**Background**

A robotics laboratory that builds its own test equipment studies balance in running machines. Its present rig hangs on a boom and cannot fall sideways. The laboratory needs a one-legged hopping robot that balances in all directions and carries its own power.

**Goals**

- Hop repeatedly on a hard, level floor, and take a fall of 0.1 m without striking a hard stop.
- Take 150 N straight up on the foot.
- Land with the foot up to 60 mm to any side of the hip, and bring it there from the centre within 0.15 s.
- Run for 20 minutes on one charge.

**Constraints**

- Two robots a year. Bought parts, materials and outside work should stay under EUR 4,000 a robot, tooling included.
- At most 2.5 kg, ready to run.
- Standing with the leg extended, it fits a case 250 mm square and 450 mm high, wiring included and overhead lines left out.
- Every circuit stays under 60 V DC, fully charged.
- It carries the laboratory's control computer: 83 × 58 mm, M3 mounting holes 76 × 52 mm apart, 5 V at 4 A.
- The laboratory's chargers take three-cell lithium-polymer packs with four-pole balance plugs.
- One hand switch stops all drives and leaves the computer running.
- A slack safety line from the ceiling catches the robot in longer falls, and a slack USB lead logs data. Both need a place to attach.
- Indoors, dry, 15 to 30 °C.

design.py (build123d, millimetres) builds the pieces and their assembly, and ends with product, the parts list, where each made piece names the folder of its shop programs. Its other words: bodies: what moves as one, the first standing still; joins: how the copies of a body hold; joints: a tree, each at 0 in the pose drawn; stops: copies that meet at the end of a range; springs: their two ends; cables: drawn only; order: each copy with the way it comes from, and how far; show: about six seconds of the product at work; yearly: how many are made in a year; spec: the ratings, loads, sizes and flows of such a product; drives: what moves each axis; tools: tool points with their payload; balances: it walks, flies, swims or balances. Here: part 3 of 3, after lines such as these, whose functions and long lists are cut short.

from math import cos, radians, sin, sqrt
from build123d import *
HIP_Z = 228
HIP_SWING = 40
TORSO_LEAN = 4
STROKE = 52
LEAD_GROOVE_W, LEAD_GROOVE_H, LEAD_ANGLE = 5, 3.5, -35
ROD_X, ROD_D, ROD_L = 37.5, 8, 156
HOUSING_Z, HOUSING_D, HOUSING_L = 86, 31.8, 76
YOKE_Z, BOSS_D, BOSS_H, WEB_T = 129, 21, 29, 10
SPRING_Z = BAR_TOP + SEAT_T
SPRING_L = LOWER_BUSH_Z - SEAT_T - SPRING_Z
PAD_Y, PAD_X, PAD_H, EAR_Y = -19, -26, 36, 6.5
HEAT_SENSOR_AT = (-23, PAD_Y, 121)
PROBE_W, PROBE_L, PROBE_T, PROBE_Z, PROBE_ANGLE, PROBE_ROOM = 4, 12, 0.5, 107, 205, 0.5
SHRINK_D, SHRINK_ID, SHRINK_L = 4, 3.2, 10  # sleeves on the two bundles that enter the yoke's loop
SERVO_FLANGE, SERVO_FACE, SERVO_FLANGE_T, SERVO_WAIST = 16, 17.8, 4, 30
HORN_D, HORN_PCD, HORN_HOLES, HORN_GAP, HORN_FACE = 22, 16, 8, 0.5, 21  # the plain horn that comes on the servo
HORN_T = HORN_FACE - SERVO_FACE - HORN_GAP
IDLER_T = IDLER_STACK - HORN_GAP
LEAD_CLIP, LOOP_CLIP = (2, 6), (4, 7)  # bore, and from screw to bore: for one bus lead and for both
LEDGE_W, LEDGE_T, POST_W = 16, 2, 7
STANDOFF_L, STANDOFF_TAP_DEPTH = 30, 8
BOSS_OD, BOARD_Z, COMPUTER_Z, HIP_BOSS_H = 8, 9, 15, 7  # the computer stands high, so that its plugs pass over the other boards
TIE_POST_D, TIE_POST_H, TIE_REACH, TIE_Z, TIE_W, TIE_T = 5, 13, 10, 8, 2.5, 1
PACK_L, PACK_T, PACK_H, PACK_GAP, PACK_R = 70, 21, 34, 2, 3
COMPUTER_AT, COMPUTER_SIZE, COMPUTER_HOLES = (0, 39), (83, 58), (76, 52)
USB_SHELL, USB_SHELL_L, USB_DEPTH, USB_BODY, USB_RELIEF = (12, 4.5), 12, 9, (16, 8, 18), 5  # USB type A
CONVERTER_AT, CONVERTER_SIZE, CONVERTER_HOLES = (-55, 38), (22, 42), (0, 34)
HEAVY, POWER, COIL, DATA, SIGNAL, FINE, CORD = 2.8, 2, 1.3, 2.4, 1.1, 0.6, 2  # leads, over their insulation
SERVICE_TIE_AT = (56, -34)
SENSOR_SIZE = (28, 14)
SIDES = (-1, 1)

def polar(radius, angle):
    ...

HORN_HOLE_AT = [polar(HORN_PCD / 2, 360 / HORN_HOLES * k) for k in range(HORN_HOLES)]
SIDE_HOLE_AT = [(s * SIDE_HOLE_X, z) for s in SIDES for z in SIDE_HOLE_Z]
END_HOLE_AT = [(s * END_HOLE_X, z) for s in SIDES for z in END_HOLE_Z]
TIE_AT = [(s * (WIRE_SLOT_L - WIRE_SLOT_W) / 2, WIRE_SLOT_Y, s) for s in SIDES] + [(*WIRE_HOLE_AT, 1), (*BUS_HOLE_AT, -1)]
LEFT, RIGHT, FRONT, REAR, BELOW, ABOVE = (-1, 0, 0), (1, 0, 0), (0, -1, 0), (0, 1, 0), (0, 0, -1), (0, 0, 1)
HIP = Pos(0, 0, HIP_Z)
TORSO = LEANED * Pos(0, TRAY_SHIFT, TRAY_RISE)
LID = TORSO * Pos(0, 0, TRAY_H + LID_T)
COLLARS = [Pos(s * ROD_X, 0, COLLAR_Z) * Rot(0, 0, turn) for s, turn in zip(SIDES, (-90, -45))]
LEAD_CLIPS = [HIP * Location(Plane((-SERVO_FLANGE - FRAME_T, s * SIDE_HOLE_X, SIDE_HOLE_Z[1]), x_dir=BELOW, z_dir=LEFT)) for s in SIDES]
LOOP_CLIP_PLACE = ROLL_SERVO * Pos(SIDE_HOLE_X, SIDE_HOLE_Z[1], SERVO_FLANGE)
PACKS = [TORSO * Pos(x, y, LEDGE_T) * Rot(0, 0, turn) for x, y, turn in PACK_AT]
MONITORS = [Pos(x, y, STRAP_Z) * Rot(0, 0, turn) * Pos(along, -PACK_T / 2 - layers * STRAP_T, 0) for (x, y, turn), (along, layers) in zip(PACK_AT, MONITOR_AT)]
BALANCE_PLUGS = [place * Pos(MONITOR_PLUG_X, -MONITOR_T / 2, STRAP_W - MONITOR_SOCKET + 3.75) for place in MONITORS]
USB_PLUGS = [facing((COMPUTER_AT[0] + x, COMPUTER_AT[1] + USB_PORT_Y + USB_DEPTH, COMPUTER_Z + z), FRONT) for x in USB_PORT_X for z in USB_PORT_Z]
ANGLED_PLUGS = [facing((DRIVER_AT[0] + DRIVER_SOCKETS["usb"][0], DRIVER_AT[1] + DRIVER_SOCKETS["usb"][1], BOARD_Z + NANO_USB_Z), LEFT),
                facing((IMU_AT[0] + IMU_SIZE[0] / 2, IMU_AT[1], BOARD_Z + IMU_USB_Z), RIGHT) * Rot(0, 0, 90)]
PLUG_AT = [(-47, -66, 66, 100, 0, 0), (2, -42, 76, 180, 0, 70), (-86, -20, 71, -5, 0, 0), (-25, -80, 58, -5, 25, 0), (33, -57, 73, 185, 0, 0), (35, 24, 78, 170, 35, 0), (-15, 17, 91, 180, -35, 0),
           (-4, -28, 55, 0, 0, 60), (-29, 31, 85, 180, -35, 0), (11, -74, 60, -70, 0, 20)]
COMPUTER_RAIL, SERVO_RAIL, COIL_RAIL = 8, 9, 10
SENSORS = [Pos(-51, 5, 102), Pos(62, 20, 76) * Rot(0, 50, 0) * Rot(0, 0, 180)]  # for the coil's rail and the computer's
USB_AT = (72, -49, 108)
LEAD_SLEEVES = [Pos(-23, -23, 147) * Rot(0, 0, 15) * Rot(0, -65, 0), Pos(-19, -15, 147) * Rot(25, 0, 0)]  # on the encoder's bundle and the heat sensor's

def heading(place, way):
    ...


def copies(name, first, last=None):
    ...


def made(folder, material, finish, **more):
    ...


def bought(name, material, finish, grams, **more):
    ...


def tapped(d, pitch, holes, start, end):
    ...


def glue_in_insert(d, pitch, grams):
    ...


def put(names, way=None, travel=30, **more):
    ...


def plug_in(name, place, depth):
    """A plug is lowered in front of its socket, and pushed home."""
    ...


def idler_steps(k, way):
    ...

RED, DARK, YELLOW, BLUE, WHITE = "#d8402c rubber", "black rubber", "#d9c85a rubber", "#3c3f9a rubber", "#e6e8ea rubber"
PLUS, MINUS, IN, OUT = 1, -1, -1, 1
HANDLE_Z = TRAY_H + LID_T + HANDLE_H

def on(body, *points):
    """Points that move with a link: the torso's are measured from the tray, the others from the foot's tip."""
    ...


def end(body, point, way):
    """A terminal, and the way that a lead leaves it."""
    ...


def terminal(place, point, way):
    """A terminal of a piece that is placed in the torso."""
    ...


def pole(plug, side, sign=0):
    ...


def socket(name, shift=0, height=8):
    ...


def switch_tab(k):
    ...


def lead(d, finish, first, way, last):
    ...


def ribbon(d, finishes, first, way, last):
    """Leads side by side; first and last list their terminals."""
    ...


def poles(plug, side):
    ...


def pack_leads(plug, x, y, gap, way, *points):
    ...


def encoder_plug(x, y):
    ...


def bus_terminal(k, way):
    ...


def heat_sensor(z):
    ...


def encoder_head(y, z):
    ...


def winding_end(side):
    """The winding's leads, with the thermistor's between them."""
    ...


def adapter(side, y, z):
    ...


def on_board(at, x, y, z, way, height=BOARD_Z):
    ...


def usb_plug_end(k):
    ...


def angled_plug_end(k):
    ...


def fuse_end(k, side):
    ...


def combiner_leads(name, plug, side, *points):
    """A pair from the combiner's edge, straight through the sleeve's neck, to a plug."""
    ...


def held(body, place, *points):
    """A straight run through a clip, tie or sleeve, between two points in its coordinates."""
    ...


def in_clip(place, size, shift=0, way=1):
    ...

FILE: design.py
def in_sleeve(k, shift):
    return held("thigh", LEAD_SLEEVES[k], (shift, 0, SHRINK_L), (shift, 0, 0))


def bus_loop(s):
    """The two bus leads side by side, from the tray's floor across the roll axis to the clip on the roll servo."""
    return way_out(3, -s) + on("torso", (-34 - s, 17, -16), (-38 - s, 51, -22)) + on("hip", (-30 - s, 63, 226)) + in_clip(LOOP_CLIP_PLACE, LOOP_CLIP, s)


def probe_lead(s):
    start = end("thigh", (*polar((HOUSING_D + FINE) / 2, PROBE_ANGLE + 3 * s), PROBE_Z + PROBE_L), ABOVE)
    return lead(FINE, WHITE, start, on("thigh", (-18 + s, -9 - s / 2, 124)), end("thigh", (HEAT_SENSOR_AT[0] + s, PAD_Y, HEAT_SENSOR_AT[2] + 3.5), REAR))


def balance_leads(plug):
    """Up from the pack's top, over its edge and down into the plug in its monitor."""
    top = LEDGE_T + PACK_H - plug.position.Z
    return ribbon(SIGNAL, (RED, YELLOW), [terminal(plug, (s, 12, top), (0, -0.3, 1)) for s in SIDES], on("torso", (plug * Pos(0, 6, top + 8)).position), [terminal(plug, (s, 0, 3.75), ABOVE) for s in SIDES])


def voltage_sensor(k, y):
    return terminal(SENSORS[k], (SENSOR_SIZE[0] / 2, y, 0.6), RIGHT)


def way_out(k, dx=0, dy=0):
    """Down past one of the ties, and through the tray's floor."""
    x, y, _ = TIE_AT[k]
    return on("torso", (x + dx, y + dy, TIE_POST_H), (x + dx, y + dy, -1))


cables = [
    # from each pack to its plug
    *pack_leads(1, -6, -86, (0, -2), (-0.6, -0.2, 0.8), (-19, -92, 52), (-36, -93, 65)),

    *pack_leads(2, 6, -87, (0, -2), (0.6, 0, 0.8), (21, -83, 52), (35, -64, 58), (34, -45, 68)),
    *pack_leads(3, -88, -6, (-2, -1.5), (-0.7, 0, 0.7), (-112, -8, 46), (-123, -13, 58), (-113, -17, 70)),
    *pack_leads(4, -81, 6, (-2, 0), (0.1, -0.6, 0.8), (-78, -22, 49), (-62, -62, 48)),
    *pack_leads(5, 85, -6, (2, 0), (0.1, -0.3, 0.9), (89, -22, 58), (68, -48, 75)),
    *pack_leads(6, 83, 6, (2, 0), (-0.2, 0.2, 0.9), (70, 18, 54)),
    *pack_leads(7, 28, 83, (0, 2), (0, -0.2, 1), (26, 62, 76), (16, 28, 100)),
    # coil rail
    lead(POWER, RED, pole(3, OUT, PLUS), [], fuse_end(1, IN)),
    lead(POWER, RED, fuse_end(1, OUT), on("torso", (-29, -30, 73), (-21, -50, 69), (-2, -54, 65)), pole(COIL_RAIL, IN, PLUS)),
    lead(HEAVY, DARK, pole(3, OUT, MINUS), on("torso", (-48, -28, 67), (-16, -54, 75)), pole(5, OUT, PLUS)),
    lead(HEAVY, DARK, pole(5, OUT, MINUS), on("torso", (10, -63, 72), (2, -74, 73)), pole(4, OUT, PLUS)),
    lead(HEAVY, DARK, pole(4, OUT, MINUS), on("torso", (-1, -71, 64), (-13, -54, 62), (-41, -41, 70)), pole(1, OUT, PLUS)),
    lead(POWER, DARK, pole(1, OUT, MINUS), on("torso", (-44, -45, 61), (-20, -48, 51), (0, -53, 55)), pole(COIL_RAIL, IN, MINUS)),
    *ribbon(POWER, (RED, DARK), poles(COIL_RAIL, OUT), on("torso", (13, -108, 48), (8, -78, 44), (26, -50, 44), (46, -38, 32)), [socket("supply", s * 2.5, 11) for s in SIDES]),
    *ribbon(POWER, (RED, RED), [socket("switch", s * 2, 11) for s in SIDES], on("torso", (42, -11, 31), (42, 20, 30)), [switch_tab(1), switch_tab(0)]),
    # The coil's leads and the thermistor's slide through the yoke's loop, behind its right guard, and are bonded only in the foot bar's groove
    *ribbon(COIL, (DARK, DARK, DARK), [socket("coil", 2, 11), socket("thermistor"), socket("coil", -2, 11)], on("torso", (32, -57, 30)) + way_out(1)
            + on("torso", (24, -118, -41)) + on("hip", (22, -104, 182)) + on("thigh", (16, -42, 158), (15.5, -20, 143), (15.5, -20, 128)) + on("shank", (19, -20, 62), (21.5, -16, 36), (*polar(21, LEAD_ANGLE), 28.5), (*polar(14.5, LEAD_ANGLE), 27.5)),
            [winding_end(side) for side in (1, 0, -1)]),
    # servo rail
    *ribbon(HEAVY, (RED, DARK), poles(6, OUT), on("torso", (10, 33, 95), (-6, 33, 98)), poles(SERVO_RAIL, IN)),
    lead(POWER, RED, pole(SERVO_RAIL, OUT, PLUS), on("torso", (-48, 36, 68), (-36, 44, 57)), fuse_end(0, IN)),
    lead(POWER, RED, fuse_end(0, OUT), on("torso", (28, 45, 48), (40, 45, 30)), switch_tab(3)),
    lead(POWER, RED, switch_tab(2), on("torso", (41, 38, 31), (38, 12, 46), (48, -40, 48), (70, -66, 46), (73, -80, 45)), adapter(1, -3, 9)),
    lead(POWER, DARK, pole(SERVO_RAIL, OUT, MINUS), on("torso", (-40, 22, 60), (-10, -2, 48), (39, -32, 51), (72, -63, 44), (76, -80, 41)), adapter(1, -4, 4)),
    # The pitch servo's lead runs on inside the fork, clipped and without slack; it stays within 37 of the pitch axis, and mast and strip come no nearer than 40
    lead(POWER, DARK, adapter(-1, 4, 6), on("torso", (13, -70, 41), (-6, -46, 40), (-24, -12, 33)) + bus_loop(-1) + [end("hip", (-21, 47.5, 201), FRONT)] + on("hip", (-20, 39, 203.5))
         + in_clip(LEAD_CLIPS[1], LEAD_CLIP, way=-1) + in_clip(LEAD_CLIPS[0], LEAD_CLIP, way=-1) + held("hip", HIP, (-11.5, -25, -24), (-3.5, -25, -25.5)), bus_terminal(0, FRONT)),
    lead(POWER, DARK, adapter(-1, 0, 3), on("torso", (8, -71, 42), (-9, -47, 41), (-27, -12, 34)) + bus_loop(1) + [end("hip", (-24, 46.5, 200.5), FRONT)], bus_terminal(1, LEFT)),
    # computer rail
    *combiner_leads("front", 2, OUT, [(-27, -36, 58)], [(-29, -49, 50), (-27, -52, 68)]),
    *combiner_leads("rear", 7, OUT, [(-35, -14, 47), (-38, 8, 67)], [(-31, -16, 46), (-34, 8, 63)]),
    *combiner_leads("outlet", COMPUTER_RAIL, IN, [], []),
    *ribbon(POWER, (RED, DARK), poles(COMPUTER_RAIL, OUT), on("torso", (18, -18, 54), (0, 8, 50), (-35, 24, 36)), [on_board(CONVERTER_AT, 9, -10 + s * 1.5, 6, (1, 0, 0.8)) for s in SIDES]),
    *ribbon(POWER, (RED, DARK), [on_board(CONVERTER_AT, s * 2, 10, 9, ABOVE) for s in SIDES], on("torso", (-51, 48, 30), (-41, 48, 35)), [on_board(COMPUTER_AT, -34 + s * 2, 8, 11, ABOVE, COMPUTER_Z) for s in (1, -1)]),
    # USB
    lead(DATA, DARK, adapter(1, 4, 6), on("torso", (72, -69, 42), (46, -46, 43), (10, -42, 32), (-5, -30, 23)), usb_plug_end(0)),
    lead(DATA, DARK, angled_plug_end(0), on("torso", (-48, -10, 24), (-41, -14, 34), (-28, -32, 34), (-11, -31, 30)), usb_plug_end(1)),
    lead(DATA, DARK, usb_plug_end(2), on("torso", (17, -29, 24), (35, -34, 38)) + held("torso", LID * Pos(*SERVICE_TIE_AT, DATA / 2), (-10, 0, 0), (TIE_W, 0, 0))
         + on("torso", (70, -39, 52)), end("torso", (*USB_AT[:2], USB_AT[2] - 29), BELOW)),
    lead(POWER, WHITE, angled_plug_end(1), on("torso", (31, -9, 39), (25, -27, 39), (14, -28, 31)), usb_plug_end(3)),
    # encoder and heat sensor; the loops across the hip are a fifth longer than the shortest way at the ends of its range
    *ribbon(SIGNAL, (RED, DARK), [socket("encoder", x) for x in (-3, -1)], on("torso", (-46, -49, 28)) + way_out(2, 0, -0.8)
            + on("torso", (-73, -83, -30)) + on("hip", (-89, -88, 190)) + on("thigh", (-67, -58, 163)) + in_sleeve(0, 0.6) + on("thigh", (-14.5, -23.5, 140), (-16, -24.5, 127), (-29, -31, 114)), [encoder_plug(1.2, s * 0.7) for s in SIDES]),
    *ribbon(SIGNAL, (YELLOW, BLUE), [socket("encoder", x) for x in (1, 3)], on("torso", (-44, -46, 30)) + way_out(2, 0, 0.8)
            + on("torso", (-56, -67, -38)) + on("hip", (-94, -66, 178)) + on("thigh", (-68, -46, 150), (-47, -31, 152)) + in_sleeve(0, -0.6) + on("thigh", (-16, -22, 140), (-17.5, -22.5, 127), (-28, -27, 115)), [encoder_plug(2.6, s * 0.7) for s in SIDES]),
    *ribbon(SIGNAL, (RED, DARK), [encoder_plug(-1.8, s * 0.7) for s in SIDES], on("thigh", (-35, -24, 104)), [encoder_head(s * 0.7, 2) for s in SIDES]),
    *ribbon(SIGNAL, (YELLOW, BLUE), [encoder_plug(-0.4, s * 0.7) for s in SIDES], on("thigh", (-33, -24, 102)), [encoder_head(s * 0.7, -1) for s in SIDES]),
    *ribbon(SIGNAL, (WHITE, BLUE), [socket("heat", x) for x in (0, 2)], on("torso", (-22, -57, 26)) + way_out(0, -2, -0.7)
            + on("torso", (-20, -91, -30)) + on("hip", (8, -106, 203)) + on("thigh", (-5, -76, 171), (-18, -34, 165)) + in_sleeve(1, 0.6) + on("thigh", (-16.5, -15.5, 138), (-14.5, -19, 129)), [heat_sensor(z) for z in (0.6, 1.8)]),
    *ribbon(SIGNAL, (RED, RED), [socket("heat", x) for x in (-4, -2)], on("torso", (-26, -57, 26)) + way_out(0, -2, 0.7)
            + on("torso", (-24, -99, -26)) + on("hip", (-18, -114, 213), (-25, -96, 180)) + on("thigh", (-20, -36, 167)) + in_sleeve(1, -0.6) + on("thigh", (-18, -14.5, 139), (-16, -18.5, 130)), [heat_sensor(z) for z in (3, 4.2)]),
    *(probe_lead(s) for s in SIDES),
    # voltage sensors
    *ribbon(SIGNAL, (BLUE, DARK), [socket("coil volts", s) for s in SIDES], on("torso", (-14, -36, 38), (-30, 10, 56), (-28, 12, 88)), [voltage_sensor(0, 3 + s) for s in SIDES]),
    lead(SIGNAL, RED, terminal(SENSORS[0], (SENSOR_SIZE[0] / 2 - 2, -4, 0), (-0.8, 0, -0.6)), on("torso", (-60, -8, 88), (-48, -17, 85), (-34, -20, 82)), fuse_end(1, OUT)),
    *ribbon(SIGNAL, (BLUE, DARK), [socket("computer volts", s) for s in SIDES], on("torso", (6, -44, 38), (28, -16, 56), (40, 10, 64), (47, 13, 91)), [voltage_sensor(1, 2 + s) for s in SIDES]),
    lead(SIGNAL, RED, voltage_sensor(1, 5.5), on("torso", (44, 11, 92), (34, 9, 64), (20, -22, 59)), pole(COMPUTER_RAIL, OUT, PLUS)),
    # The logging cable, and the safety line that is knotted to a bridle on the handle; both run slack to a point overhead, and end short here
    lead(DATA, DARK, end("torso", (*USB_AT[:2], USB_AT[2] + 28), ABOVE), [], end("torso", (USB_AT[0] - 6, USB_AT[1], USB_AT[2] + 48), (0.4, 0, -1))),
    lead(CORD, DARK, end("torso", (-28, 0, HANDLE_Z), (0.6, 0, 0.8)), on("torso", (-10, 0, 95), (5, 2, 100), (14, 0, 92)), end("torso", (18, 0, HANDLE_Z), ABOVE)),
    lead(CORD, DARK, end("torso", (5, 0, 100), (1, 0, 0.5)), on("torso", (47, 0, 109), (103, 0, 107)), end("torso", (139, 0, 118), (-1, 0, -0.7))),
    lead(3 * CORD, DARK, end("torso", (3, 0, 99), (1, 0, 0.4)), [], end("torso", (17, 0, 104.5), (-1, 0, -0.4))),
    lead(CORD, DARK, end("torso", (17, 0, 105.5), (1, 0, 0.4)), [], end("torso", (58, 4, 114), (-1, 0, -0.3))),
    # Balance leads; every pack has one of four wires, drawn with two
    *(cable for plug in BALANCE_PLUGS for cable in balance_leads(plug)),
]

SERVO = "bus servo actuator MX-28 size, 12 V 1.4 A, 193:1, 2.5 N m, 12-bit magnetic encoder"
BEARING = "ball bearing MR106ZZ 6x10x3"
RESIN, BLACK, ANODISED, CHAMPAGNE = "#bdb8cc plastic", "#161a19 plastic", "black anodised", "#c8b596 anodised"
T_ABOVE, T_BELOW = heading(TORSO, ABOVE), heading(TORSO, BELOW)

product = {
    "name": "One-legged hopping robot",
    "yearly": 2,
    "pieces": {
        "Tray": made("tray", "PETG", "#a3a3ab plastic"),
        "Lid": made("lid", "acrylic", "#85838f plastic"),
        "Handle": made("handle", "PA12", BLACK),
        "Hip pad": made("hip_pad", "PA12", BLACK),
        "Driver board": made("driver_board", "FR4", "green plastic"),
        "Roll fork": made("roll_fork", "aluminium 5052-H32", ANODISED),
        "Pitch fork half": made("pitch_fork_half", "aluminium 5052-H32", ANODISED),
        "Fork plate": made("fork_plate", "aluminium 5052-H32", ANODISED),
        "Front frame": made("front_frame", "aluminium 5052-H32", ANODISED),
        "Rear frame": made("rear_frame", "aluminium 5052-H32", ANODISED),
        "Idler": made("idler", "aluminium 6061-T6", CHAMPAGNE, threads=tapped(2, 0.4, HORN_HOLE_AT, IDLER_T, 0)),
        "Horn spacer": made("horn_spacer", "aluminium 6061-T6", CHAMPAGNE),
        "Idler stub": made("idler_stub", "stainless steel 303", "stainless steel"),
        "Fork brace": made("fork_brace", "PETG", "#e2e8ee plastic"),
        "Yoke": made("yoke", "resin", RESIN),
        "Magnet housing": made("magnet_housing", "free-cutting steel 11SMnPb30", "nickel"),
        "Pole piece": made("pole_piece", "free-cutting steel 11SMnPb30", "nickel"),
        "Core pin": made("core_pin", "stainless steel 303", "stainless steel"),
        "Encoder band": made("encoder_band", "resin", "#a9a6a8 plastic"),
        "Foot bar": made("foot_bar", "resin", RESIN),
        "Foot": made("foot", "rubber NR", "#c09a50 rubber"),
        "Guide rod": made("guide_rod", "hardened shaft steel", "blackened steel"),
        "Spring": made("spring", "spring steel", "steel"),
        "Spring seat": made("spring_seat", "stainless steel 304", "stainless steel"),
        "Cushion": made("cushion", "rubber NBR", "#8d908f rubber"),
        "Collar": made("collar", "aluminium 6061-T6", "aluminium"),
        "Bobbin": made("bobbin", "phenolic laminate", BLACK),
        "Bump ring": made("bump_ring", "rubber NBR", "black rubber"),
        "Strip mast": made("strip_mast", "resin", RESIN),
        # The flanges' threads are steel nuts in the case
        "Servo case": bought(SERVO, "PA6-GF30", BLACK, 64, threads=tapped(2.5, 0.45, SIDE_HOLE_AT + END_HOLE_AT, SERVO_FLANGE, SERVO_FLANGE - 6)
                             + tapped(2.5, 0.45, SIDE_HOLE_AT + END_HOLE_AT, -SERVO_FLANGE, 6 - SERVO_FLANGE) + tapped(3, 0.5, [(0, 0)], -SERVO_FACE, 6 - SERVO_FACE)),
        "Servo horn": bought(SERVO, "aluminium", CHAMPAGNE, 8, threads=tapped(2, 0.4, HORN_HOLE_AT, HORN_FACE, HORN_FACE - HORN_T)),
        "Bearing inner ring": bought(BEARING, "steel", "steel", 0.3),
        "Bearing outer ring": bought(BEARING, "steel", "steel", 0.4),
        "Ball bush": bought("linear ball bush LM8SUU 8x15x17", "steel", "steel", 11),
        "Magnet": bought("neodymium tube magnet N45SH 19x6.1x50, 150 C, for the voice coil motor", "neodymium", "nickel", 95),
        "Winding": bought("self-bonded voice coil motor winding, 620 turns of 0.355 enamelled copper, 155 C, 7.8 ohm", "copper", "copper", 42),
        "Thermistor": bought("glass bead thermistor NTC 10k B3950, 200 C, with a twin lead", "glass", BLACK, 0.01),
        "Encoder head": bought("optical encoder module EM1, 120 lines an inch, 5 V", "PC", BLACK, 4),
        "Encoder strip": bought("transmissive encoder strip, 120 lines an inch, 15 x 112", "PET", "clear", 0.5),
        "Heat sensor": bought("temperature sensor module for an outside thermistor, I2C, 5 V", "FR4", "#8c1616 plastic", 1),
        "Heat probe": bought("film thermistor NTC 10k, 0.5 thick, 125 C, with a twin lead", "PET", "#b9772a plastic", 0.05),
        "Lead sleeve": bought("heat-shrink sleeve 4.8 x 10", "LDPE", BLACK, 0.05),
        "Lead clip": bought("coated steel P-clip for 2 mm, 5 wide", "steel", "black paint", 0.2),
        "Loop clip": bought("coated steel P-clip for 4 mm, 5 wide", "steel", "black paint", 0.4),
        "Encoder plug": bought("keyed inline plug pair, 4 poles, sleeved", "PA6", BLACK, 1.5),
        "Bus plug": bought("keyed servo bus plug, 3 poles, 3 A", "PA6", "#efe6dc plastic", 0.3),
        "Pack": bought("lithium-polymer battery pack 3S 11.1 V 1.3 Ah 25C, with balance lead", "lithium-polymer", "#232f96 plastic", 110),
        "Pack pad": bought("self-adhesive hook-and-loop pad 60 x 25", "fabric", "#1e211e fabric", 1),
        "Pack combiner": bought("dual battery combiner, two ideal diodes 30 V 10 A, each input fused 5 A", "FR4", "#1d5c36 plastic", 4),
        "Combiner sleeve": bought("adhesive-lined heat-shrink sleeve 24 x 25", "LDPE", BLACK, 1.5),
        "Combiner tie": bought("cable tie 2.5 x 100", "PA6", BLACK, 0.2),
        "Service tie": bought("cable tie 2.5 x 100, natural", "PA6", "#e6e4dc plastic", 0.1),
        "Rim strap": bought("hook-and-loop cinch strap 25 x 750 with buckles", "fabric", "#1b2224 fabric", 14),
        "Cross strap": bought("hook-and-loop strap 16 x 170", "fabric", "#1e211e fabric", 2),
        "Cable tie": bought("cable tie 2.5 x 100", "PA6", BLACK, 0.1),
        "Foam pad": bought("self-adhesive foam pad 36 x 16 x 1", "foam", "black rubber", 0.1),
        "Bus adapter": bought("USB servo bus adapter with 12 V 5 A power inlet", "ABS", BLACK, 9),
        "Computer": bought("single-board computer 5 V 4 A with heat sink, 83 x 58", "FR4", "#1f3f6e plastic", 60),
        "Inertial sensor": bought("inertial sensor module 16 g 2000 deg/s, USB 5 V", "FR4", "#23262a plastic", 8),
        "Converter": bought("step-down converter module 11.1 V to 5 V 5 A, fused", "FR4", "#1d5c36 plastic", 18),
        "Stop switch": bought("snap-in rocker switch, 2 poles, 60 V DC 10 A", "PA6", "#b01818 plastic", 5),
        "Power plug": bought("XT60 plug and socket, mated, 30 A", "PA6", "#f0b93a plastic", 7),
        "Rail plug": bought("XT30 plug and socket, mated, 15 A", "PA6", "#f0b93a plastic", 2.5),
        "Balance plug": bought("JST-XH balance plug, 4 poles", "PA6", "#e6e4dc plastic", 0.3),
        "Cell monitor": bought("lithium-polymer cell monitor with buzzer, for balance plugs, alarm set to 3.3 V a cell, hook tape on its back", "FR4", BLACK, 9),
        "Voltage sensor": bought("pack voltage sensor module 60 V", "FR4", "#4d5450 plastic", 2),
        "Fuse holder": bought("inline fuse holder with 5 A fuse, 125 V DC", "PA6", BLACK, 4),
        "USB coupling": bought("inline USB socket and plug", "PVC", BLACK, 8),
        "USB plug": bought("USB type A plug, moulded on its lead", "PVC", BLACK, 4),
        "Controller plug": bought("angled USB mini-B plug, moulded on its lead", "PVC", BLACK, 2),
        "Sensor plug": bought("angled USB micro-B plug, moulded on its lead", "PVC", BLACK, 2),
        "Standoff": bought("hexagon spacer M3 x 30, tapped at both ends", "aluminium", "aluminium", 1.8,
                           threads=tapped(3, 0.5, [(0, 0)], 0, STANDOFF_TAP_DEPTH) + tapped(3, 0.5, [(0, 0)], STANDOFF_L, STANDOFF_L - STANDOFF_TAP_DEPTH)),
        "Insert": {"bought": "INSERT M3x4"},
        "Yoke insert": glue_in_insert(3, 0.5, 0.19),
        "Head insert": glue_in_insert(2.5, 0.45, 0.16),
        "Mast insert": glue_in_insert(2, 0.4, 0.13),
        "Rod clip": {"bought": "DIN6799 6"},
        "Clinch nut": {"bought": "CLINCH M3"},
        "Nut": {"bought": "ISO4032 M3"},
        "Idler washer": {"bought": "ISO7089 M3"},
        # Every screw goes in with a removable thread locker that is safe for plastics; M3 that bears on resin gets 0.25 N m, the set screw 0.1
        "Set screw": {"bought": "ISO4026 M3x4"},
        "Horn screw": {"bought": "ISO4762 M2x6", "finish": "stainless steel"},
        "Mast screw": {"bought": "ISO4762 M2x6", "finish": "stainless steel"},
        "Frame screw": {"bought": "ISO4762 M2.5x6", "finish": "stainless steel"},
        "Encoder screw": {"bought": "ISO4762 M2.5x14", "finish": "stainless steel"},
        "Bobbin screw": {"bought": "ISO4762 M3x10"},
        "Collar screw": {"bought": "ISO4762 M3x8"},
        "Pinch screw": {"bought": "ISO4762 M3x12"},
        "Band screw": {"bought": "ISO4762 M3x20", "finish": "stainless steel"},
        "Board screw": {"bought": "ISO7380 M3x6"},
        "Brace screw": {"bought": "ISO7380 M3x6"},
        "Rod screw": {"bought": "ISO7380 M3x6"},
        "Housing screw": {"bought": "ISO7380 M3x10"},
        "Lid screw": {"bought": "ISO7380 M3x8", "finish": "stainless steel"},
        "Floor screw": {"bought": "ISO7380 M3x12", "finish": "stainless steel"},
        "Idler screw": {"bought": "ISO7380 M3x8", "finish": "stainless steel"},
        "Core screw": {"bought": "ISO7380 M4x8", "finish": "stainless steel"},
        "Handle screw": {"bought": "ISO7380 M3x12"},
        "Hip screw": {"bought": "ISO7380 M3x18"},
    },
    "bodies": {
        "torso": ["Tray-1", "Roll fork-1", "Servo horn-2", "Horn spacer-2", "Idler-2", "Bearing outer ring-2"],
        "hip": ["Servo case-1", "Servo case-2", "Front frame-1", "Rear frame-1", "Clinch nut-1", *copies("Frame screw", 1, 13), *copies("Bus plug", 1, 2), *copies("Lead clip", 1, 2), "Loop clip-1",
                *(c for name in ("Idler stub", "Bearing inner ring", "Idler washer", "Idler screw") for c in copies(name, 1, 2))],
        "thigh": ["Yoke-1", *copies("Pitch fork half", 1, 2), "Fork plate-1", "Servo horn-1", "Horn spacer-1", "Idler-1", "Bearing outer ring-1", *copies("Horn screw", 11, 20), "Fork brace-1", *copies("Insert", 21, 24), *copies("Brace screw", 1, 4),
                  *copies("Housing screw", 1, 4), "Yoke insert-1", "Set screw-1", *copies("Ball bush", 1, 4), "Magnet housing-1", "Core pin-1", "Magnet-1", "Pole piece-1", "Core screw-1", "Encoder band-1", *copies("Band screw", 1, 2),
                  *copies("Nut", 1, 2), "Encoder head-1", *copies("Head insert", 1, 2), *copies("Encoder screw", 1, 2), "Heat sensor-1", "Heat probe-1", *copies("Lead sleeve", 1, 2), "Encoder plug-1", *copies("Spring seat", 3, 4)],
        "shank": ["Foot bar-1", "Foot-1", "Bobbin-1", "Winding-1", "Thermistor-1", "Bump ring-1", "Strip mast-1", "Encoder strip-1", *copies("Nut", 3, 4),
                  *(c for name in ("Guide rod", "Rod screw", "Pinch screw", "Bobbin screw", "Mast insert", "Mast screw", "Spring seat", "Spring", "Cushion", "Collar", "Collar screw", "Rod clip") for c in copies(name, 1, 2))],
    },
    "joins": [
        # Inserts in PETG are melted in, not pressed cold
        *([c, "Tray-1", "press"] for c in copies("Insert", 1, 20)), *([c, "Fork brace-1", "press"] for c in copies("Insert", 21, 24)), ["Yoke insert-1", "Yoke-1", "glue"],
        # The straps close by hook and loop, and the pads, whose backs are stuck on, part by it
        *([f"Pack pad-{k}", other, "glue"] for k in range(1, 8) for other in ("Tray-1", f"Pack-{k}")),
        *([c, "Rim strap-1", "glue"] for c in copies("Cell monitor", 1, 7)),
        *(["Rim strap-1", c, "tie"] for c in copies("Pack", 1, 7)), ["Cross strap-1", "Tray-1", "tie"], ["Cross strap-1", "Bus adapter-1", "tie"],
        # The bus, USB and balance plugs hold by the springs in their sockets, and pull out by hand
        *([f"Balance plug-{k}", f"Cell monitor-{k}", "press"] for k in range(1, 8)),
        ["Bus plug-1", "Servo case-1", "press"], ["Bus plug-2", "Servo case-2", "press"], *([c, "Computer-1", "press"] for c in copies("USB plug", 1, 4)),
        *([c, "Tray-1", "tie"] for c in copies("Cable tie", 1, 4)), ["Foam pad-1", "Pack-2", "glue"], ["Stop switch-1", "Lid-1", "snap"], ["Clinch nut-1", "Front frame-1", "press"],
        ["Combiner sleeve-1", "Pack combiner-1", "glue"], *([c, other, "tie"] for c in copies("Combiner tie", 1, 2) for other in ("Lid-1", "Combiner sleeve-1")), ["Service tie-1", "Lid-1", "tie"],
        ["Heat probe-1", "Magnet housing-1", "glue"], *([f"Bearing outer ring-{k}", f"Idler-{k}", "press"] for k in (1, 2)), *([c, "Yoke-1", "glue"] for c in copies("Ball bush", 1, 4)),
        ["Core pin-1", "Magnet housing-1", "press"], ["Magnet-1", "Magnet housing-1", "glue"], ["Pole piece-1", "Magnet-1", "glue"], ["Encoder band-1", "Magnet housing-1", "clamp"], ["Heat sensor-1", "Encoder band-1", "glue"],
        ["Foot-1", "Foot bar-1", "press"], ["Winding-1", "Bobbin-1", "glue"], ["Thermistor-1", "Winding-1", "glue"], ["Bump ring-1", "Foot bar-1", "glue"], ["Encoder strip-1", "Strip mast-1", "glue"],
        *(join for k in (1, 2) for join in (["Foot bar-1", f"Guide rod-{k}", "clamp"], [f"Collar-{k}", f"Guide rod-{k}", "clamp"], [f"Cushion-{k}", f"Collar-{k}", "glue"],
                                            [f"Head insert-{k}", "Encoder band-1", "glue"], [f"Mast insert-{k}", "Strip mast-1", "glue"])),
    ],
    "joints": [
        {"name": "roll", "type": "hinge", "on": "torso", "moves": "hip", "at": [0, 0, HIP_Z], "axis": REAR, "range": [TORSO_LEAN - HIP_SWING, TORSO_LEAN + HIP_SWING]},
        {"name": "pitch", "type": "hinge", "on": "hip", "moves": "thigh", "at": [0, 0, HIP_Z], "axis": RIGHT, "range": [-HIP_SWING, HIP_SWING]},
        {"name": "leg", "type": "slide", "on": "thigh", "moves": "shank", "at": [ROD_X, 0, YOKE_Z + BOSS_H / 2], "axis": ABOVE, "range": [0, STROKE]},
    ],
    "stops": [{"joint": "leg", "at": 0, "between": ["Cushion-1", "Ball bush-3"]}, {"joint": "leg", "at": STROKE, "between": ["Bump ring-1", "Magnet housing-1"]}],
    "springs": [{"copy": f"Spring-{k}", "from": ["shank", [s * ROD_X, 0, SPRING_Z]], "to": ["thigh", [s * ROD_X, 0, SPRING_Z + SPRING_L]]} for k, s in enumerate(SIDES, 1)],
    # On the 11.1 V rail a servo stalls at 2.3 N m, and is rated at a third of that;
    # the deepest stance asks 4.7 N m times the sine of the hip's angle, so the controller lands within 20 degrees of square.
    # The coil gives 1.9 N an ampere with the leg extended and 3.2 from 10 mm of stroke on. It sheds about 11 W at 100 C, which sets its rating;
    # usual hops take 6 N for three tenths of the time, which is 8 W, and the peak is for single hops.
    "drives": [
        {"joint": "roll", "by": ["Servo case-2", "Servo horn-2"], "rated": 0.75, "peak": 2.3, "speed": 300, "brake": False},
        {"joint": "pitch", "by": ["Servo case-1", "Servo horn-1"], "rated": 0.75, "peak": 2.3, "speed": 300, "brake": False},
        {"joint": "leg", "by": ["Magnet-1", "Winding-1"], "rated": 3.4, "peak": 17, "speed": 1200, "brake": False},
    ],
    "tools": [{"on": "Foot-1", "at": [0, 0, 0], "payload_kg": 0}],
    "balances": True,
    "cables": cables,
    "order": [
        put("Tray-1"), put(copies("Insert", 1, 20), T_ABOVE, 40), put(copies("Standoff", 1, 4), T_ABOVE, 40), put(copies("Floor screw", 1, 4), T_BELOW, 20),
        put("Hip pad-1", T_BELOW, 15), put("Roll fork-1", T_BELOW, 15), put(copies("Hip screw", 1, 4), T_BELOW, 45),
        {"group": "hip block", "steps": [
            put(["Servo case-2", "Servo horn-2"]), put("Rear frame-1", FRONT, 15), put(copies("Frame screw", 1, 4), FRONT, 20),
            put(["Servo case-1", "Servo horn-1"], FRONT, 20),
            {"group": "front frame", "steps": [put("Front frame-1"), put("Clinch nut-1", REAR, 15)]}, put("@front frame", FRONT, 15),
            put(copies("Lead clip", 1, 2), LEFT, 15), put(copies("Frame screw", 5, 8), LEFT, 15), put(copies("Frame screw", 9, 12), RIGHT, 15),
            *idler_steps(1, LEFT), *idler_steps(2, FRONT), put("Horn spacer-1", RIGHT, 10), put("Horn spacer-2", REAR, 10),
            put("Bus plug-1", FRONT, 15), put("Bus plug-2", LEFT, 15), put("Loop clip-1", REAR, 15), put("Frame screw-13", REAR, 15)]},
        put("@hip block", T_BELOW, 40), put(copies("Horn screw", 1, 5), FRONT, 15), put(copies("Horn screw", 6, 10), REAR, 15),
        {"group": "leg", "steps": [
            put("Magnet housing-1"), put("Core pin-1", BELOW, 75), put("Magnet-1", BELOW, 70), put("Pole piece-1", BELOW, 20), put("Core screw-1", BELOW, 15),
            {"group": "yoke", "steps": [put("Yoke-1"), put(copies("Ball bush", 1, 2), BELOW, 20), put(copies("Ball bush", 3, 4), ABOVE, 20), put("Yoke insert-1", FRONT, 20)]},
            put("@yoke", ABOVE, 45), put(copies("Pitch fork half", 1, 2), ABOVE, 15), put("Fork plate-1", ABOVE, 75), put(copies("Housing screw", 1, 4), ABOVE, 80), put("Set screw-1", FRONT, 20),
            {"group": "brace", "steps": [put("Fork brace-1"), put(copies("Insert", 21, 22), LEFT, 10), put(copies("Insert", 23, 24), RIGHT, 10)]},
            put("@brace", ABOVE, 75), put(copies("Brace screw", 1, 2), LEFT, 12), put(copies("Brace screw", 3, 4), RIGHT, 12),
            put("Heat probe-1", LEFT, 20), put("Encoder band-1", BELOW, 45), put("Nut-1", REAR, 15), put("Nut-2", FRONT, 15), put("Band screw-1", FRONT, 35), put("Band screw-2", REAR, 35),
            put(copies("Head insert", 1, 2), FRONT, 15), put("Encoder head-1", FRONT, 20), put(copies("Encoder screw", 1, 2), FRONT, 20), put("Heat sensor-1", FRONT, 20), put("Encoder plug-1", FRONT, 20),
            put(copies("Lead sleeve", 1, 2), FRONT, 20),
            {"group": "shank", "steps": [
                {"group": "coil", "steps": [put("Bobbin-1"), put("Winding-1", ABOVE, 70), put("Thermistor-1", BELOW, 10)]},
                put("Foot bar-1"), put("@coil", ABOVE, 15), put(copies("Bobbin screw", 1, 2), BELOW, 20), put("Bump ring-1", ABOVE, 70),
                put(copies("Guide rod", 1, 2), ABOVE, 15), put(copies("Nut", 3, 4), REAR, 10), put(copies("Pinch screw", 1, 2), FRONT, 20), put(copies("Rod screw", 1, 2), BELOW, 12),
                {"group": "mast", "steps": [put("Strip mast-1"), put(copies("Mast insert", 1, 2), FRONT, 10)]},
                put("@mast", ABOVE, 15), put(copies("Mast screw", 1, 2), FRONT, 12), put("Encoder strip-1", ABOVE, 120),
                put(copies("Spring seat", 1, 2), ABOVE, 150), put(copies("Spring", 1, 2), ABOVE, 150), put(copies("Spring seat", 3, 4), ABOVE, 60)]},
            put("@shank", BELOW, 110), put(copies("Cushion", 1, 2), ABOVE, 20), put(copies("Collar", 1, 2), ABOVE, 20),
            *(put(f"Collar screw-{k}", heading(place, FRONT), 15) for k, place in enumerate(COLLARS, 1)), put(copies("Rod clip", 1, 2), FRONT, 15), put("Foot-1", BELOW, 10)]},
        put("@leg", BELOW, 60), put(copies("Horn screw", 11, 15), LEFT, 15), put(copies("Horn screw", 16, 20), RIGHT, 15),
        # The leads of hip and leg come up through the floor, and are plugged and tied while the tray is still open
        put(["Computer-1", "Driver board-1", "Inertial sensor-1", "Converter-1"], T_ABOVE, 40), put(copies("Board screw", 1, 12), T_ABOVE, 40),
        plug_in("Controller plug-1", ANGLED_PLUGS[0], 8), plug_in("Sensor plug-1", ANGLED_PLUGS[1], 8), *(plug_in(f"USB plug-{k}", place, USB_DEPTH + 1) for k, place in enumerate(USB_PLUGS, 1)),
        put(copies("Cable tie", 1, 4), in_place="tied"),
        {"group": "lid", "steps": [
            {"group": "combiner", "steps": [put("Pack combiner-1"), put("Combiner sleeve-1", heading(TORSO, RIGHT), 25)]},
            put("Lid-1"), put("@combiner", T_ABOVE, 15), put([*copies("Combiner tie", 1, 2), "Service tie-1"], in_place="tied")]},
        put("@lid", T_ABOVE, 15), put(copies("Lid screw", 1, 4), T_ABOVE, 15), put("Stop switch-1", T_ABOVE, 25), put("Handle-1", T_ABOVE, 15), put(copies("Handle screw", 1, 4), T_ABOVE, 50),
        *(put(f"{name}-{k}", heading(place, FRONT), 25) for k, place in enumerate(PACKS, 1) for name in ("Pack pad", "Pack")),
        put("Rim strap-1", in_place="wound"), *(put(f"Cell monitor-{k}", heading(TORSO * place, FRONT), 25) for k, place in enumerate(MONITORS, 1)), put(copies("Balance plug", 1, 7), T_ABOVE, 15),
        put("Foam pad-1", T_ABOVE, 20), put("Bus adapter-1", T_ABOVE, 20), put("Cross strap-1", in_place="threaded"),
        put("Fuse holder-2", FRONT, 100),
        *(put("Rail plug-1" if k == COIL_RAIL else f"Power plug-{k}", FRONT if y < 0 else REAR, 100) for k, (x, y, *_) in sorted(enumerate(PLUG_AT, 1), key=lambda plug: abs(plug[1][1]))),
        put([*copies("Voltage sensor", 1, 2), "USB coupling-1"], T_ABOVE, 30), put("Fuse holder-1", REAR, 60),
    ],
    "show": [
        {"move": {"roll": 34, "pitch": -10}, "seconds": 0.5}, {"move": {"roll": 20, "pitch": -4}, "seconds": 0.3}, {"move": {"leg": 46, "roll": 12}, "seconds": 0.5}, {"move": {"leg": 0, "roll": 0, "pitch": 0}, "seconds": 0.4},
        {"move": {"roll": -28, "pitch": 24}, "seconds": 0.6}, {"move": {"roll": -16, "pitch": 10}, "seconds": 0.3}, {"move": {"leg": 34, "roll": -10, "pitch": 4}, "seconds": 0.5}, {"move": {"leg": 0, "roll": 0}, "seconds": 0.4},
        {"move": {"roll": 4, "pitch": -28}, "seconds": 0.6}, {"move": {"pitch": -14}, "seconds": 0.3}, {"move": {"leg": 44, "pitch": -4}, "seconds": 0.5}, {"move": {"leg": 0, "pitch": 10}, "seconds": 0.4},
        {"move": {"roll": 0, "pitch": 0}, "seconds": 0.5},
    ],
    # The foot's load covers both springs at full stroke, 107 N, and the coil's peak force. The springs take a fall of 0.1 m; the safety line stops a longer one.
    "spec": {"grams": 2260, "volts": 44.4, "loads": [{"on": "Foot-1", "newtons": 150, "way": ABOVE, "at": [0, 0, 0]}, {"on": "Yoke-1", "newtons": 500, "way": BELOW, "at": [0, 0, YOKE_Z + BOSS_H]}]},
}
